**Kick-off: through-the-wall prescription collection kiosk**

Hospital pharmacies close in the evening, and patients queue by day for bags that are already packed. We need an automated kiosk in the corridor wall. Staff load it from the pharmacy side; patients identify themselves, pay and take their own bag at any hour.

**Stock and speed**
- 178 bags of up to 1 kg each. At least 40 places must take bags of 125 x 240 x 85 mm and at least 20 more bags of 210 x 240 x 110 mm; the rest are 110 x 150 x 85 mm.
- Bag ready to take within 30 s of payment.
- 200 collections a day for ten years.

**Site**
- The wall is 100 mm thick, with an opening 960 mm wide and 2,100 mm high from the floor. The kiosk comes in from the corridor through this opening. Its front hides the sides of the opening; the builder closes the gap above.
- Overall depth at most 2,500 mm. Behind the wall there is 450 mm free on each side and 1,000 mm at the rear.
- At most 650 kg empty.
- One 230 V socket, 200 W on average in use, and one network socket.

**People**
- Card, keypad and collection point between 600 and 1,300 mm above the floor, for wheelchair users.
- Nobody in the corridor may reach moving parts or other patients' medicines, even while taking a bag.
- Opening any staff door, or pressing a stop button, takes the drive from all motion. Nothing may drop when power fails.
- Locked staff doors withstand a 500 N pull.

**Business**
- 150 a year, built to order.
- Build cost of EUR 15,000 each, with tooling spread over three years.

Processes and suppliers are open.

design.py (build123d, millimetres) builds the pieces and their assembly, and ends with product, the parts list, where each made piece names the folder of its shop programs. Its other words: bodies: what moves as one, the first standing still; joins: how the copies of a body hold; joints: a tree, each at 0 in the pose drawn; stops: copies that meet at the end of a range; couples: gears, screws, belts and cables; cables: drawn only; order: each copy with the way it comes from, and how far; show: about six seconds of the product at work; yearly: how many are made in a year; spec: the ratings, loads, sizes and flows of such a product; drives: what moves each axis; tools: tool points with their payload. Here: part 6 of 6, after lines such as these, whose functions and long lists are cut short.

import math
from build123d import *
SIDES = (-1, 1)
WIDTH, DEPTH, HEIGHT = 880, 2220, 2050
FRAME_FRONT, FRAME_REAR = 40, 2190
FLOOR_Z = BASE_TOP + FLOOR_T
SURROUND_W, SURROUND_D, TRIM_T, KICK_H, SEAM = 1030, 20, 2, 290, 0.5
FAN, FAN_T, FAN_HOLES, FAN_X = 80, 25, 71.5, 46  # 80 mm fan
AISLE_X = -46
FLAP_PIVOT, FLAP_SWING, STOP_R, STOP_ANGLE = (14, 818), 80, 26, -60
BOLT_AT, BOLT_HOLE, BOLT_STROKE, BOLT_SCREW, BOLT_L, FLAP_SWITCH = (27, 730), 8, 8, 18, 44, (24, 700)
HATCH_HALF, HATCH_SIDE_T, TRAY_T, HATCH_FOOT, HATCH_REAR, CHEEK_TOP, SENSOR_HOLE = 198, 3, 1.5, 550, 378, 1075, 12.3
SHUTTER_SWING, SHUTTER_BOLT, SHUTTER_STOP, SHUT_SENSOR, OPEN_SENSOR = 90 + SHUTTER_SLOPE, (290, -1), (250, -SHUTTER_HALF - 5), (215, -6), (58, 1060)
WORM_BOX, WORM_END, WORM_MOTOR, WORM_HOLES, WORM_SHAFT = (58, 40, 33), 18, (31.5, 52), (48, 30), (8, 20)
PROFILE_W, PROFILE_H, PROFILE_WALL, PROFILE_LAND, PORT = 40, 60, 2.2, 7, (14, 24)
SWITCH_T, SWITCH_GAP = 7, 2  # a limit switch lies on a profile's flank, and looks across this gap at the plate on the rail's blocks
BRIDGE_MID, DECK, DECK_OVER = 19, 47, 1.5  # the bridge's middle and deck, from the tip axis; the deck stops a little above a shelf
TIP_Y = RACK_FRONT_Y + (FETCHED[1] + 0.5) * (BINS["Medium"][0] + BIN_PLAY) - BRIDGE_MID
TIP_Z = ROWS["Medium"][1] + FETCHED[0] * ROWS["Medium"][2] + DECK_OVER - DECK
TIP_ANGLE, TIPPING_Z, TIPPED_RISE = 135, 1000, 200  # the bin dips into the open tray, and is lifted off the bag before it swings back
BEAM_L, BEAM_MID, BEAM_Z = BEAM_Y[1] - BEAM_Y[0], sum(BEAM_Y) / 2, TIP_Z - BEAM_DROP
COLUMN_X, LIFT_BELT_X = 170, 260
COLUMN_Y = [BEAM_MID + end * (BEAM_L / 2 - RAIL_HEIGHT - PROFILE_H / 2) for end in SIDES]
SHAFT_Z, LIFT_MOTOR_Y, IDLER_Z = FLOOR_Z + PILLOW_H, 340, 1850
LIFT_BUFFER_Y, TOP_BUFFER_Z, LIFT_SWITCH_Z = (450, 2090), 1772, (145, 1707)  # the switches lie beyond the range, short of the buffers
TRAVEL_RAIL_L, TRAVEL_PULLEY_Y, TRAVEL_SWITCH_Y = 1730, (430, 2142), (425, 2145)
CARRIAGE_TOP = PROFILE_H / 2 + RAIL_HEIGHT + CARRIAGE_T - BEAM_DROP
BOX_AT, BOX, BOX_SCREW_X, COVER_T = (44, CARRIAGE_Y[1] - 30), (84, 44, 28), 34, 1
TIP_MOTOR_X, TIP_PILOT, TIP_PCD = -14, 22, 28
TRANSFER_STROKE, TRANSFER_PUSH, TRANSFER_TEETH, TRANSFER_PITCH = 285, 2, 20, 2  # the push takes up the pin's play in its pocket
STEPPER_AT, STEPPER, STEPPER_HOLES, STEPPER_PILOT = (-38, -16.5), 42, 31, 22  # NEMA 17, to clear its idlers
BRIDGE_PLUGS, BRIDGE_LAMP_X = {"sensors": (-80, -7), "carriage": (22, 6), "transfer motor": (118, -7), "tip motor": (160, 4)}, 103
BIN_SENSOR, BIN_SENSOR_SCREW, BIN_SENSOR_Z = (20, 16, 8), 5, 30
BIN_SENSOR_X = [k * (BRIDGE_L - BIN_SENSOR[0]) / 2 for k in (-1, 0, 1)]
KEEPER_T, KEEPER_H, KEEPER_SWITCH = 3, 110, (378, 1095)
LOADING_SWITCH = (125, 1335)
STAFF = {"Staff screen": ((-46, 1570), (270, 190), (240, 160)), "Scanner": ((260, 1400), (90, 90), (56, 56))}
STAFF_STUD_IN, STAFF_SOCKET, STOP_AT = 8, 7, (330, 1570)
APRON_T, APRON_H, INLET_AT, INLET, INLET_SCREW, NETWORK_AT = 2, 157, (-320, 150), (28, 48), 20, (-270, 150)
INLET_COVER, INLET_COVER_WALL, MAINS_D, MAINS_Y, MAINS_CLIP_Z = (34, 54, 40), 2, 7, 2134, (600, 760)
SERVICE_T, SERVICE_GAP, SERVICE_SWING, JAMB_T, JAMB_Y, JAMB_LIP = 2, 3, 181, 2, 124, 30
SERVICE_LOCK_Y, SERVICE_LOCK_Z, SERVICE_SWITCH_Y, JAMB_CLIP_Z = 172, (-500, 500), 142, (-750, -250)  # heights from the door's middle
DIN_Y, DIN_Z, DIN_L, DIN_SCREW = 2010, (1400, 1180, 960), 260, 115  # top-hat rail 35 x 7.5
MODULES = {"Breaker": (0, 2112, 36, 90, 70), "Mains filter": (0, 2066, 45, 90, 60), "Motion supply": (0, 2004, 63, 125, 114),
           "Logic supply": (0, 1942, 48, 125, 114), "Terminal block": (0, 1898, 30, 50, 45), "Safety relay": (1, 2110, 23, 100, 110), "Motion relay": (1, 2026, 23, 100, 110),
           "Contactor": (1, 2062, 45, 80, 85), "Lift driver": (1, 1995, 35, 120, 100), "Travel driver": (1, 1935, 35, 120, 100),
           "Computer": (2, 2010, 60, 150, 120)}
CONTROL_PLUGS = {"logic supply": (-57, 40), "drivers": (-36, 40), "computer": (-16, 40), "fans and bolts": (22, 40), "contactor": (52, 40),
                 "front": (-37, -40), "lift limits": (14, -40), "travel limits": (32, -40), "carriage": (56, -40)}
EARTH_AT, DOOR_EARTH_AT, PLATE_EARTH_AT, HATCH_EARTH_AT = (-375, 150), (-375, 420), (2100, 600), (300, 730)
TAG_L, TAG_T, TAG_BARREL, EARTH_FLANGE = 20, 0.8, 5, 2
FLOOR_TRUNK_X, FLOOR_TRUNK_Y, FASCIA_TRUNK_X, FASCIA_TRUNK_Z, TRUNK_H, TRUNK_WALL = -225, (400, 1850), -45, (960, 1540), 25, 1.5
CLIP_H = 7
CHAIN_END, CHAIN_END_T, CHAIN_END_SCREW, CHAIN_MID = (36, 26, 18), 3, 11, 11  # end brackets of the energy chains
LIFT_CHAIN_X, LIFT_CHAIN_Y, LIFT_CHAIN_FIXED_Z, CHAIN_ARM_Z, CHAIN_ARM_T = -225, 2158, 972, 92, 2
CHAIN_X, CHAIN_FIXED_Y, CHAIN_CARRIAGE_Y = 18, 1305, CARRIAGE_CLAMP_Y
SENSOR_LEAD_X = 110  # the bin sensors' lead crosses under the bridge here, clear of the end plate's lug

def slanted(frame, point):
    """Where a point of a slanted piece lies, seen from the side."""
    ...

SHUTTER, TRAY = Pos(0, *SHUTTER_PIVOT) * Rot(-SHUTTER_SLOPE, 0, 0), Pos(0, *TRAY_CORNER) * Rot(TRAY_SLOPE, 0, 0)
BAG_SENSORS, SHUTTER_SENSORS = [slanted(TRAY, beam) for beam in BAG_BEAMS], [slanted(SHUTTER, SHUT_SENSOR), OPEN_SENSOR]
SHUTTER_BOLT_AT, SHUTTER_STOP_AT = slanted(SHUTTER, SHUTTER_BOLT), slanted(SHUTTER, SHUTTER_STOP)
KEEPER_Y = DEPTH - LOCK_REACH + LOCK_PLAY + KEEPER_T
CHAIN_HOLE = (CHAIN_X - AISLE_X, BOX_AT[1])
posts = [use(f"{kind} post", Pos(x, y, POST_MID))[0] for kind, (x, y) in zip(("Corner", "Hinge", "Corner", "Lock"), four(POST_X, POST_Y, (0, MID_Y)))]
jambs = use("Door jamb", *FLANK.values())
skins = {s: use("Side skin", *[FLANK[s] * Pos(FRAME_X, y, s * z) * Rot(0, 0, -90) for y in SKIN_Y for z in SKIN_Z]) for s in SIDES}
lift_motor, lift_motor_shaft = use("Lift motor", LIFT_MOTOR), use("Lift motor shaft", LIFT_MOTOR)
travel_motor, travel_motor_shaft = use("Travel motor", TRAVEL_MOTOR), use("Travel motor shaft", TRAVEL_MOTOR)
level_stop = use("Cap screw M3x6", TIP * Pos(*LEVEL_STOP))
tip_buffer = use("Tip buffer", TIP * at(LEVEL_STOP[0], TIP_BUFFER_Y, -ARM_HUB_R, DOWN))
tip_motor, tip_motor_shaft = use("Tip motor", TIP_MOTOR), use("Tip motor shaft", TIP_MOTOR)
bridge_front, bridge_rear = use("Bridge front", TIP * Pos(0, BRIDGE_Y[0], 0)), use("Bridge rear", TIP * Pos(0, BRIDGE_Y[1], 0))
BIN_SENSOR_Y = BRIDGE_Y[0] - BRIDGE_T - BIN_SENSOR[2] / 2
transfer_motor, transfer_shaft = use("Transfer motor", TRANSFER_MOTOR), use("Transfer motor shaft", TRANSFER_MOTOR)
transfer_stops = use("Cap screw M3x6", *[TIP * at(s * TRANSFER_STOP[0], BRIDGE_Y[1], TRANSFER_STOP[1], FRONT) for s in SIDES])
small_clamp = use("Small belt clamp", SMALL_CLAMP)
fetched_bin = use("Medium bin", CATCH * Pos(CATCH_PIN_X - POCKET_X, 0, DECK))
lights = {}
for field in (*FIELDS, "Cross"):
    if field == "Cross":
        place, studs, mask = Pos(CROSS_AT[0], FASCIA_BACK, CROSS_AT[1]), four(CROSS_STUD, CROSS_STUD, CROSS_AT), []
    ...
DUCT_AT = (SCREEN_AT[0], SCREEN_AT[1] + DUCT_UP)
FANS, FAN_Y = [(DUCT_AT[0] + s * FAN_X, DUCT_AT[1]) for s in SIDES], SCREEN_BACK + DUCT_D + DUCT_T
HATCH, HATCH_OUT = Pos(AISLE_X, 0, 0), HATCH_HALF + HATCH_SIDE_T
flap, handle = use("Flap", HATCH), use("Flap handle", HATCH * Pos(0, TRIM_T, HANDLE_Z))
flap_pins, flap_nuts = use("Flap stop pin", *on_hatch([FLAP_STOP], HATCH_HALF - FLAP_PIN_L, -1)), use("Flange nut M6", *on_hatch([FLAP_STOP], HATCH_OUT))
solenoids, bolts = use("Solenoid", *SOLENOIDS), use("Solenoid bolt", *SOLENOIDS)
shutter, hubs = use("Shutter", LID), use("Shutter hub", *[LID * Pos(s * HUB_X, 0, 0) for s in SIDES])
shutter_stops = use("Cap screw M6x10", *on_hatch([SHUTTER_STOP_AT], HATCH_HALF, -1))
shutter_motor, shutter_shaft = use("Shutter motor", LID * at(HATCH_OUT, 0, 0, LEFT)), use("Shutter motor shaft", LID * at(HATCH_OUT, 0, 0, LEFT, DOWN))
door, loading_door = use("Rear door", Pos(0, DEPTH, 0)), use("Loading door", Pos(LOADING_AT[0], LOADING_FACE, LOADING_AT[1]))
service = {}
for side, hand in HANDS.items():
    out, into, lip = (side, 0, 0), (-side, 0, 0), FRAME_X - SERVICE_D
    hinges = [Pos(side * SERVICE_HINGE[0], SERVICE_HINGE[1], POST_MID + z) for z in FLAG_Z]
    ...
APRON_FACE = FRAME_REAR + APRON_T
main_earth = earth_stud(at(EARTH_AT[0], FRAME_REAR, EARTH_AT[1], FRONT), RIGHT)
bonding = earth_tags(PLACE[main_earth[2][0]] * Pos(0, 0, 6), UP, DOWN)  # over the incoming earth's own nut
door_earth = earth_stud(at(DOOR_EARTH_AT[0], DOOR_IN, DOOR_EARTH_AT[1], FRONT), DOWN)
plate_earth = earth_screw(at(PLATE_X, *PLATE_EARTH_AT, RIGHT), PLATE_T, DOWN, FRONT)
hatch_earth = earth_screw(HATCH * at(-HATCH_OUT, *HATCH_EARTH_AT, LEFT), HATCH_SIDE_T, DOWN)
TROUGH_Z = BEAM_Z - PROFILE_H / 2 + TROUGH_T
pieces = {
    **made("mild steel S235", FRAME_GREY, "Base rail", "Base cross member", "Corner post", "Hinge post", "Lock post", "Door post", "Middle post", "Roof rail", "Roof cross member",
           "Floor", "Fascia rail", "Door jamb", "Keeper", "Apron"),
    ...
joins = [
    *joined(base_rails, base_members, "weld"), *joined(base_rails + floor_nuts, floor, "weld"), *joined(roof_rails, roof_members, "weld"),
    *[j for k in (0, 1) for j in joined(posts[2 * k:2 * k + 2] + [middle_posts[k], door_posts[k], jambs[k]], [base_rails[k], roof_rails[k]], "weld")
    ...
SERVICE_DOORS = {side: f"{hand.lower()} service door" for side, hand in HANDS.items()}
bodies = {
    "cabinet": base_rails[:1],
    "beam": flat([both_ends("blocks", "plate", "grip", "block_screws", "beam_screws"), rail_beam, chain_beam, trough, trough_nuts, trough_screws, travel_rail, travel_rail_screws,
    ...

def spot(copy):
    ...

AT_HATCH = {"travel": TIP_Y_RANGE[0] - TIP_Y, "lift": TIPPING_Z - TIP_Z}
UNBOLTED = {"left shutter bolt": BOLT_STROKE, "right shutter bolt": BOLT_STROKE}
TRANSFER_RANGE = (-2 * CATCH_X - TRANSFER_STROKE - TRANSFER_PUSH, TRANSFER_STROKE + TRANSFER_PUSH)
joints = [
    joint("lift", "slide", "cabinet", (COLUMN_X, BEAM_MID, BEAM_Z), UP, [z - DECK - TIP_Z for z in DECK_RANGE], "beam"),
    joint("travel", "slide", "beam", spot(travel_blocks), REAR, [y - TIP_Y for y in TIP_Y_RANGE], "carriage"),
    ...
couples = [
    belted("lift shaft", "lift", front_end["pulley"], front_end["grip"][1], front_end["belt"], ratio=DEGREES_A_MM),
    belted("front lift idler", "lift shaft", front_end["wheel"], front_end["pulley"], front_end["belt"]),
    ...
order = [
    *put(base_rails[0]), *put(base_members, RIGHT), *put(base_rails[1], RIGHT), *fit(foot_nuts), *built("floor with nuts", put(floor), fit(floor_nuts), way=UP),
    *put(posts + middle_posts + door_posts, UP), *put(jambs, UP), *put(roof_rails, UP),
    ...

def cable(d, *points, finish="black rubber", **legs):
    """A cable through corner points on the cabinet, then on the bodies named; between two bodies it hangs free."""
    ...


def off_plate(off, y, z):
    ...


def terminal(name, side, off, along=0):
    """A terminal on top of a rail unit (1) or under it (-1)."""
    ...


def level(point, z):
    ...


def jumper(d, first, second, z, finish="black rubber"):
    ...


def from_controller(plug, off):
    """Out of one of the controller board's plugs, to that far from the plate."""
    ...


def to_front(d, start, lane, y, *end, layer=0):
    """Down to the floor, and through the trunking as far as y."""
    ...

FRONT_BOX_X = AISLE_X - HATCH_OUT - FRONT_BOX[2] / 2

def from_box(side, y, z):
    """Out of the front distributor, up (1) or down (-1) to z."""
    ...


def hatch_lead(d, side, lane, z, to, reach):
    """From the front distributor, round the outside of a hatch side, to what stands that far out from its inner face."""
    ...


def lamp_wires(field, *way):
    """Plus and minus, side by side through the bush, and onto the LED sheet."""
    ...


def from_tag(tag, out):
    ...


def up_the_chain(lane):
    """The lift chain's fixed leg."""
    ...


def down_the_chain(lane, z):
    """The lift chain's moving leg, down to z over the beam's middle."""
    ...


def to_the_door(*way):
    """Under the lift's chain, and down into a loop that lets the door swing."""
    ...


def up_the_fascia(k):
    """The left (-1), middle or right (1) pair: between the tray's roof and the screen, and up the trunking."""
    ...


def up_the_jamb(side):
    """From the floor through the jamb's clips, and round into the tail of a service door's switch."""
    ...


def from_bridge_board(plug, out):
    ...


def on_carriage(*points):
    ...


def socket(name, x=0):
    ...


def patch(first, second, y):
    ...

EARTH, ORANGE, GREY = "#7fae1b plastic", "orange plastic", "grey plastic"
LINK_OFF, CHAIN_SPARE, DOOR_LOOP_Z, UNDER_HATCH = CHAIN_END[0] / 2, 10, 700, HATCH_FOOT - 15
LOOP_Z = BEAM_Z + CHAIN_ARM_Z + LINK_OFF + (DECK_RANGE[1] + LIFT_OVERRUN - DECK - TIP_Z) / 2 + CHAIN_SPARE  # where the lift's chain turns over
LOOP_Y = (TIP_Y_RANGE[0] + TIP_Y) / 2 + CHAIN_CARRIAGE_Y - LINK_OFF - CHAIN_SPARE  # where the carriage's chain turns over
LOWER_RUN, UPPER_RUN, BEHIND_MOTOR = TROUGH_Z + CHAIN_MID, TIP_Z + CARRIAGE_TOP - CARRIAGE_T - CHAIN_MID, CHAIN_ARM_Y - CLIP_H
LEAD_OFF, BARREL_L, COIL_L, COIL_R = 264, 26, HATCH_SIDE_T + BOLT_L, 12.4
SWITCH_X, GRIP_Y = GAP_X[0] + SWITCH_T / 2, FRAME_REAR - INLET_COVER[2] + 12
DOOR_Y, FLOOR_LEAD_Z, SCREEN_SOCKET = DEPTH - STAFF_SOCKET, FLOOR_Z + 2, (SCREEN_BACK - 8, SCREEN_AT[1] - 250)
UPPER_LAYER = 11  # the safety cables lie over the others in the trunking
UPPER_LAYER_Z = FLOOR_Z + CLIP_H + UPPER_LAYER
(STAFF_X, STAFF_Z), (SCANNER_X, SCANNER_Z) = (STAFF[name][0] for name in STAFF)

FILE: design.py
# Rails
#   mains 230 V 2 A: covered inlet with switch and fuse > 6 A breaker > filter > both supplies; earth to a welded stud, and on to the door, the electrics plate and the hatch
#   motion 24 V 10 A, 15 A peak: motion supply > the contactor's first pole > the power stages of lift driver and travel driver
#   logic 24 V 7.5 A: logic supply > terminal block > computer, safety relay, controller board. The board's branches, each with its fuse:
#     screen 2.5 A; lamps 1.5 A; fans and bolts 1.5 A, by way of the safety relay; sensors 0.5 A; control 1 A (both drivers' logic and the bridge board's, with all four encoders)
#     small motors 3 A > the contactor's second pole > controller board (shutter) > carriage > bridge board
# Loads
#   lift motor 7 A, its brake and encoder: lift driver, 8 mm hybrid cable through the floor trunking
#   travel motor 3.5 A and encoder: travel driver, 8 mm hybrid cable in the lift's chain
#   tip motor 1.5 A, its brake 0.3 A and transfer motor 1.2 A, their encoders, three bin sensors: bridge board, fed through both chains and the carriage distributor
#   shutter motor 0.6 A, three bolts, two fans, lamps, screen, two bag beams, shutter sensors, the bolts' contacts: controller board, 10 mm loom to the front distributor
#   lift and travel limit switches: controller board, an input each
#   stop button and the four doors' switches: safety relay. One contact cuts the fans and bolts; the other two lie in the motion relay's two channels
#   flap switch and the flap bolt's contact: motion relay. One contact drops the contactor, which sets the tip brake; the other two open the safe
#     torque off inputs of both drivers, and with them the lift's brake output, since a sinking beam feeds the drivers itself. All drives lose their torque and the
#     lift's brake sets, but every axis keeps its count. The controller senses the switched rail; after the stop button, staff restart it on their screen
#   screens, scanner and payment units: computer
cables = [
    cable(MAINS_D, (INLET_AT[0], APRON_FACE - 25, INLET_AT[1] - 10), *[(INLET_AT[0], GRIP_Y, z) for z in (INLET_AT[1] + 5, 240)],
          *[off_plate(off, MAINS_Y, z) for off, z in ((CLIP_H, 400), (CLIP_H, MAINS_CLIP_Z[1] + 25), (20, 830), (20, 1290))], level(terminal("Breaker", -1, 20), 1320), terminal("Breaker", -1, 20)),
    cable(3, *[(INLET_AT[0] - x, FRAME_REAR - 10, INLET_AT[1]) for x in (INLET[0] / 2, 23)], *from_tag(main_earth[1][0], 5)[::-1], finish=EARTH),
    cable(3, *from_tag(bonding[0][0], 50), (-335, FRAME_REAR + 8, 260), (-335, FRAME_REAR + 8, 370), (-355, FRAME_REAR + 8, 370), (-355, FRAME_REAR + 8, 300),
          rear_door=from_tag(door_earth[1][0], 100)[::-1], finish=EARTH),
    cable(3, *from_tag(bonding[0][1], 15), (EARTH_AT[0], 2140, EARTH_AT[1] - TAG_L - 15), *from_tag(plate_earth[1][0], PLATE_EARTH_AT[1] - EARTH_AT[1] + 15)[::-1], finish=EARTH),
    to_front(3, from_tag(plate_earth[1][1], 40), 6.5, HATCH_EARTH_AT[0], *from_tag(hatch_earth[1][0], HATCH_EARTH_AT[1] - TAG_L - FLOOR_Z - CLIP_H)[::-1]) | {"finish": EARTH},
    jumper(5, terminal("Breaker", 1, 20), terminal("Mains filter", 1, 20), 1475),
    jumper(5, terminal("Mains filter", -1, 32), terminal("Motion supply", -1, 32), 1312),
    jumper(5, terminal("Mains filter", -1, 15), terminal("Logic supply", -1, 15), 1300),
    jumper(6, terminal("Motion supply", -1, 55), terminal("Contactor", 1, 55), 1285, "red plastic"),
    jumper(5, terminal("Logic supply", 1, 20), terminal("Terminal block", 1, 20), 1490, "blue plastic"),
    jumper(6, terminal("Contactor", -1, 52, -12), terminal("Lift driver", -1, 52), 1092, "red plastic"),
    jumper(5, terminal("Contactor", -1, 40, -12), terminal("Travel driver", -1, 40), 1080, "red plastic"),
    cable(5, *from_controller("contactor", 62), terminal("Contactor", -1, 62), finish="red plastic"),
    jumper(3, terminal("Motion relay", 1, 40), terminal("Contactor", 1, 40), 1255, "yellow plastic"),
    # The motion relay's supply and both its channels, by way of the safety relay; and the switched supply of the fans and bolts
    jumper(5, terminal("Safety relay", 1, 66), terminal("Motion relay", 1, 66), 1262, "yellow plastic"),
    cable(3, *from_controller("fans and bolts", 28), off_plate(28, DIN_Y + CONTROL_PLUGS["fans and bolts"][0], 795), level(terminal("Safety relay", -1, 28), 795),
          terminal("Safety relay", -1, 28), finish="blue plastic"),
    # Safe torque off: two channels and their return, to the lift driver and on to the travel driver
    jumper(4, terminal("Motion relay", 1, 80, 6), terminal("Lift driver", 1, 80, 8), 1262, "yellow plastic"),
    jumper(4, terminal("Lift driver", 1, 80, -8), terminal("Travel driver", 1, 80), 1262, "yellow plastic"),
    jumper(3, terminal("Terminal block", -1, 24), terminal("Safety relay", 1, 24), 1270, "blue plastic"),
    jumper(4, terminal("Terminal block", -1, 24, 9), terminal("Computer", 1, 24), 1058, "blue plastic"),
    cable(5, *from_controller("logic supply", 45), off_plate(45, DIN_Y + CONTROL_PLUGS["logic supply"][0], 800), level(terminal("Terminal block", -1, 20, -9), 860), terminal("Terminal block", -1, 20, -9), finish="blue plastic"),
    cable(4, *from_controller("computer", 45), terminal("Computer", -1, 45, -16), finish=GREY),
    cable(4, *from_controller("drivers", 70), off_plate(70, 1974, 1050), level(terminal("Travel driver", -1, 70, 10), 1090), terminal("Travel driver", -1, 70, 10), finish=GREY),
    jumper(4, terminal("Travel driver", 1, 70), terminal("Lift driver", 1, 70), 1262, GREY),
    cable(5, (NETWORK_AT[0], APRON_FACE - 15, NETWORK_AT[1]), (NETWORK_AT[0], 2120, NETWORK_AT[1]), off_plate(90, 2120, NETWORK_AT[1]), off_plate(90, 2120, 840),
          level(terminal("Computer", -1, 90, 20), 840), terminal("Computer", -1, 90, 20), finish="blue plastic"),

    # Lift, beam, carriage and bridge
    to_front(8, [terminal("Lift driver", -1, 78), off_plate(78, 1995, 1095), off_plate(78, 2054, 1045)], 12, 150,
             (150, 150, FLOOR_Z + CLIP_H), (190, 150, SHAFT_Z), (LIFT_BELT_X - 25, 150, SHAFT_Z)) | {"finish": ORANGE},
    cable(20, *[off_plate(CHAIN_MID, LIFT_CHAIN_Y, z) for z in (LIFT_CHAIN_FIXED_Z + LINK_OFF, LOOP_Z)], beam=down_the_chain(0, CHAIN_ARM_Z + LINK_OFF), finish="black plastic"),
    cable(10, beam=[(CHAIN_X, y, LOWER_RUN) for y in (CHAIN_FIXED_Y - LINK_OFF, LOOP_Y)],
          carriage=[(CHAIN_X, y, UPPER_RUN) for y in (LOOP_Y, TIP_Y + CHAIN_CARRIAGE_Y - LINK_OFF)], finish="black plastic"),
    cable(8, terminal("Travel driver", -1, 13), off_plate(13, 1935, 850), *up_the_chain(-7), beam=down_the_chain(-7, 24), finish=ORANGE),
    cable(6, *from_controller("carriage", 55), *[off_plate(55, LIFT_CHAIN_Y + 1, z) for z in (680, 760)], *up_the_chain(1),
          beam=[*down_the_chain(1, 50), (-170, BEHIND_MOTOR, BEAM_Z + 50), (CHAIN_X, BEHIND_MOTOR, BEAM_Z + 50), (CHAIN_X, 2150, BEAM_Z + 26),
                *[(CHAIN_X, y, TROUGH_Z + CLIP_H) for y in (2150, CHAIN_FIXED_Y + 100)], *[(CHAIN_X, y, LOWER_RUN) for y in (CHAIN_FIXED_Y + 40, LOOP_Y)]],
          carriage=[(CHAIN_X, LOOP_Y, UPPER_RUN), *[(CHAIN_X, TIP_Y + CHAIN_HOLE[1], z) for z in (UPPER_RUN, TIP_Z + CARRIAGE_TOP + 4)]]),
    cable(3, *from_controller("travel limits", 35), off_plate(35, 2042, 650), *[off_plate(35, LIFT_CHAIN_Y + 7, z) for z in (650, 760)], *up_the_chain(7), finish=GREY,
          beam=[*down_the_chain(7, 42), (-170, BEHIND_MOTOR, BEAM_Z + 42), (6, BEHIND_MOTOR, BEAM_Z + 42), *[(6, TRAVEL_SWITCH_Y[1], BEAM_Z + z) for z in (13, -4)],
                (SWITCH_X + SWITCH_T / 2, TRAVEL_SWITCH_Y[1], BEAM_Z - 4)]),
    cable(3, beam=[(SWITCH_X, y - s * 8, BEAM_Z - 2) for s, y in zip(SIDES, TRAVEL_SWITCH_Y)], finish=GREY),
    *[cable(3, *from_controller("lift limits", 48 + 2 * s), *[off_plate(48 + 2 * s, y, FLOOR_LEAD_Z) for y in (2024, 2068 + 2 * s)],
            *[(COLUMN_X - s * (PROFILE_W + SWITCH_T) / 2, y, height) for y, height in ((2068 + 2 * s, FLOOR_LEAD_Z), (2090 if s > 0 else 2066, z), (COLUMN_Y[1] - 8, z))], finish=GREY)
      for s, z in zip(SIDES, LIFT_SWITCH_Z)],
    # Half a turn round the pivot shaft, which unwinds as the bridge tips
    cable(5, carriage=on_carriage((BOX_AT[0] - BOX[0] / 2 + 4, BOX_AT[1], 0), (-14, BOX_AT[1], 0), (-14, 165, -4), *[(5, y, z) for y, z in ((130, -9), (40, -9), (15, -15), (-15, -15), (-15, 0))]),
          bridge=on_carriage(*[(5, y, z) for y, z in ((0, 15), (20, 15), (45, -1), (88.6, -1))]) + from_bridge_board("carriage", 22)[::-1]),
    cable(4, bridge=from_bridge_board("transfer motor", 22) + on_carriage((-BRIDGE_PLUGS["transfer motor"][0], 88.6, STEPPER_AT[1]), (STEPPER_AT[0] - STEPPER / 2, 88.6, STEPPER_AT[1]))),
    cable(4, bridge=from_bridge_board("tip motor", 22) + on_carriage((-BRIDGE_PLUGS["tip motor"][0], 88.6, -6), (TIP_MOTOR_X - 143, 40, -6), (TIP_MOTOR_X - 143, 15, -6))),
    cable(3, bridge=from_bridge_board("sensors", 22) + on_carriage(*[(SENSOR_LEAD_X, y, z) for y, z in ((88.6, -6), (BIN_SENSOR_Y, -6), (BIN_SENSOR_Y, BIN_SENSOR_Z - 4))],
                                                                  (BIN_SENSOR_X[2] - BIN_SENSOR[0] / 2, BIN_SENSOR_Y, BIN_SENSOR_Z - 4)), finish=GREY),
    *[cable(3, bridge=on_carriage(*[(x - s * BIN_SENSOR[0] / 2, BIN_SENSOR_Y, BIN_SENSOR_Z + 4) for s, x in zip(SIDES, pair)]), finish=GREY) for pair in zip(BIN_SENSOR_X, BIN_SENSOR_X[1:])],

    # Front
    to_front(10, from_controller("front", 80), -13, 320, (FRONT_BOX_X, 260, FLOOR_Z + CLIP_H), *from_box(-1, 168, FLOOR_Z + CLIP_H)[::-1]),
    to_front(6, [terminal("Computer", -1, 98, -20)], -4, 120, (-284, 120, FLOOR_Z + CLIP_H), (-284, 120, SCREEN_SOCKET[1]), (-284, *SCREEN_SOCKET)),
    to_front(4, [terminal("Computer", -1, 98, -6)], 3, 75, (225, 75, FLOOR_Z + CLIP_H), (225, 75, socket("Keypad")[2]), (socket("Keypad")[0], 75, socket("Keypad")[2]), socket("Keypad")),
    patch(socket("Keypad", -4), socket("Card reader"), 58), patch(socket("Keypad", 4), socket("Contactless reader"), 58),
    cable(5, *from_box(1, 110, SCREEN_SOCKET[1]), (FRONT_BOX_X, *SCREEN_SOCKET)),
    cable(3, *from_box(1, 155, 1300), *[(FRONT_BOX_X, FAN_Y + FAN_T / 2, z) for z in (1300, DUCT_AT[1] - FAN / 2)]),
    cable(3, *[(x - s * FAN / 2, FAN_Y + FAN_T / 2, z) for s, (x, z) in zip(SIDES, FANS)]),
    *lamp_wires("Top left", *up_the_fascia(-1), (FASCIA_TRUNK_X - 7, 48, spot(lights["Top left"]["bush"])[2])),
    *lamp_wires("Cross", *up_the_fascia(0)),
    *lamp_wires("Top right", *up_the_fascia(1), (FASCIA_TRUNK_X + 7, 48, 1610), (spot(lights["Top right"]["bush"])[0], 48, 1610)),
    *lamp_wires("Bottom left", *from_box(-1, 66, spot(lights["Bottom left"]["bush"])[2])),
    *lamp_wires("Low right", *from_box(-1, 88, UNDER_HATCH), (spot(lights["Low right"]["bush"])[0], 88, UNDER_HATCH)),
    # Each bolt's cable has four cores: two for its coil and two for its contact
    cable(3, *from_box(-1, 60, BOLT_AT[1]), (FRONT_BOX_X, BOLT_AT[0] + COIL_R, BOLT_AT[1])),
    cable(3, *from_box(1, 168, SHUTTER_BOLT_AT[1]), (FRONT_BOX_X, SHUTTER_BOLT_AT[0] - COIL_R, SHUTTER_BOLT_AT[1])),
    hatch_lead(3, 1, 152, UNDER_HATCH, SHUTTER_BOLT_AT, COIL_L) | {"finish": "black rubber"},
    *[hatch_lead(3, -1, lane, 700, to, BARREL_L) for lane, to in zip((94, 104), BAG_SENSORS)],
    *[hatch_lead(3, -1, lane, 890, to, BARREL_L) for lane, to in zip((142, 130), SHUTTER_SENSORS)],
    *[hatch_lead(3, 1, lane, UNDER_HATCH, to, BARREL_L) for lane, to in zip((118, 128), BAG_SENSORS)],
    hatch_lead(4, 1, 140, UNDER_HATCH, slanted(SHUTTER, (85, 0)), HATCH_SIDE_T + (WORM_BOX[2] + WORM_MOTOR[0]) / 2),
    # The flap's safety loop has a cable of its own: to the switch, and on to the bolt's contact
    to_front(4, [terminal("Motion relay", -1, 82), *[off_plate(82, MODULES[name][1], 1110) for name in ("Motion relay", "Safety relay")]], 0, 200, *[(AISLE_X + LEAD_OFF - 8, y, z) for y, z in ((200, UPPER_LAYER_Z), (200, 560), FLAP_SWITCH)],
             (AISLE_X + HATCH_HALF + BARREL_L, *FLAP_SWITCH), layer=UPPER_LAYER) | {"finish": "yellow plastic"},
    cable(3, *[(AISLE_X + HATCH_HALF + 20, FLAP_SWITCH[0], z) for z in (FLAP_SWITCH[1] - 6, UNDER_HATCH)],
          *[(AISLE_X - HATCH_OUT - 34, BOLT_AT[0], z) for z in (UNDER_HATCH, BOLT_AT[1] - COIL_R)], finish="yellow plastic"),

    # Doors
    to_front(3, [terminal("Safety relay", -1, 46)], -12, SERVICE_SWITCH_Y, *up_the_jamb(-1), layer=UPPER_LAYER) | {"finish": "yellow plastic"},
    to_front(3, [terminal("Safety relay", -1, 34)], -6, 100, (up_the_jamb(1)[0][0], 100, UPPER_LAYER_Z), *up_the_jamb(1), layer=UPPER_LAYER) | {"finish": "yellow plastic"},
    cable(6, *to_the_door(terminal("Computer", -1, 100, 8)),
          rear_door=[(-385, DOOR_Y, DOOR_LOOP_Z), (-385, DOOR_Y, STAFF_Z), (STAFF_X - STAFF["Staff screen"][2][0] / 2 + 4, DOOR_Y, STAFF_Z)]),
    cable(4, *to_the_door(terminal("Computer", -1, 48, 8)),
          rear_door=[(-372, DOOR_Y, DOOR_LOOP_Z), (-372, DOOR_Y, SCANNER_Z), (SCANNER_X - STAFF["Scanner"][2][0] / 2 + 4, DOOR_Y, SCANNER_Z)]),
    cable(4, *to_the_door(terminal("Safety relay", -1, 58)), finish="yellow plastic",
          rear_door=[(-400, DOOR_Y, DOOR_LOOP_Z), (-400, DOOR_Y, 1690), (STOP_AT[0], DOOR_Y, 1690), (STOP_AT[0], DEPTH - 30, 1640), (STOP_AT[0], DEPTH - 30, STOP_AT[1] + 10.5)]),
    cable(3, rear_door=[(STOP_AT[0], DEPTH - 30, STOP_AT[1] - 10.5), (STOP_AT[0], DEPTH - 30, 1530), (375, DOOR_Y, 1490),
                        *[(x, y, LOADING_SWITCH[1]) for x, y in ((375, DOOR_Y), (170, DOOR_Y), (150, DEPTH - 20), (LOADING_SWITCH[0] + 6, DEPTH - 20))]], finish="yellow plastic"),
    cable(3, (KEEPER_SWITCH[0], KEEPER_Y - 26, KEEPER_SWITCH[1]), (KEEPER_SWITCH[0], 2168, KEEPER_SWITCH[1]), (KEEPER_SWITCH[0], 2168, FLOOR_LEAD_Z), off_plate(70, 2168, FLOOR_LEAD_Z),
          level(terminal("Safety relay", -1, 70), FLOOR_LEAD_Z), terminal("Safety relay", -1, 70), finish="yellow plastic"),
]

product = {
    "name": "Prescription collection robot",
    "yearly": 150,
    "pieces": pieces, "bodies": bodies, "joins": joins, "joints": joints, "couples": couples,
    "stops": [*[{"joint": "transfer", "at": end, "between": [small_clamp[0], stop]} for end, stop in zip(TRANSFER_RANGE, transfer_stops)],
              {"joint": "tip", "at": 0, "between": bridge_rear + level_stop}, {"joint": "tip", "at": TIP_ANGLE, "between": bridge_front + tip_buffer},
              {"joint": "shutter", "at": 0, "between": [shutter[0], shutter_stops[0]]},
              {"joint": "flap", "at": 0, "between": [flap[0], flap_pins[0]]}, {"joint": "flap", "at": FLAP_SWING, "between": [flap[0], flap_pins[0]]},
              {"joint": "rear door", "at": 0, "between": [door[0], posts[3]]}, {"joint": "rear door", "at": 180, "between": [door[0], posts[1]]},
              {"joint": "loading door", "at": 0, "between": loading_door + door}, {"joint": "loading door", "at": 180, "between": loading_door + door},
              *[{"joint": SERVICE_DOORS[side], "at": 0, "between": s["door"] + [jamb]} for (side, s), jamb in zip(service.items(), jambs)],
              *[{"joint": SERVICE_DOORS[side], "at": SERVICE_SWING, "between": [s["locks"][0], skins[side][0]]} for side, s in service.items()]],
    "drives": [
        {"joint": "lift", "by": lift_motor + lift_motor_shaft, "rated": 280, "peak": 600, "speed": 400, "brake": True},  # 0.4 N m x 15 x 0.9 on a 19.1 mm radius
        {"joint": "travel", "by": travel_motor + travel_motor_shaft, "rated": 90, "peak": 180, "speed": 500},  # 0.19 N m x 10 x 0.9 on the same radius
        {"joint": "tip", "by": tip_motor + tip_motor_shaft, "rated": 3, "peak": 6, "speed": 120, "brake": True},
        {"joint": "transfer", "by": transfer_motor + transfer_shaft, "rated": 30, "peak": 40, "speed": 200},
        {"joint": "shutter", "by": shutter_motor + shutter_shaft, "rated": 3.5, "peak": 7, "speed": 60},  # 22 N at its edge at most
        *[{"joint": name, "by": [coil, bolt], "rated": 5, "peak": 8, "speed": 100} for name, coil, bolt in zip(("flap bolt", *UNBOLTED), solenoids, bolts)]],
    "tools": [{"on": fetched_bin[0], "at": [AISLE_X + 40, TIP_Y + BRIDGE_MID, TIP_Z + DECK + 50], "payload_kg": 1}],
    "cables": cables, "order": order,
    "show": [{"move": {"transfer": TRANSFER_STROKE}, "seconds": 0.6}, {"move": {"transfer": 0}, "seconds": 0.6}, {"move": UNBOLTED, "seconds": 0.1},
             {"move": {"lift": 400, "travel": 500, "shutter": SHUTTER_SWING}, "seconds": 1}, {"move": AT_HATCH, "seconds": 1.2}, {"move": {"tip": TIP_ANGLE}, "seconds": 0.8},
             {"move": {"lift": AT_HATCH["lift"] + TIPPED_RISE}, "seconds": 0.4}, {"move": {"tip": 0}, "seconds": 0.5},
             {"move": {"travel": AT_HATCH["travel"] + 300, "shutter": 0}, "seconds": 0.7}, {"move": dict.fromkeys(UNBOLTED, 0), "seconds": 0.1},
             {"move": {"flap bolt": BOLT_STROKE}, "seconds": 0.1}, {"move": {"flap": FLAP_SWING}, "seconds": 0.6}],
    "spec": {"size": [SURROUND_W, None, HEIGHT], "grams": 550000, "volts": 230, "watts": 200},
}
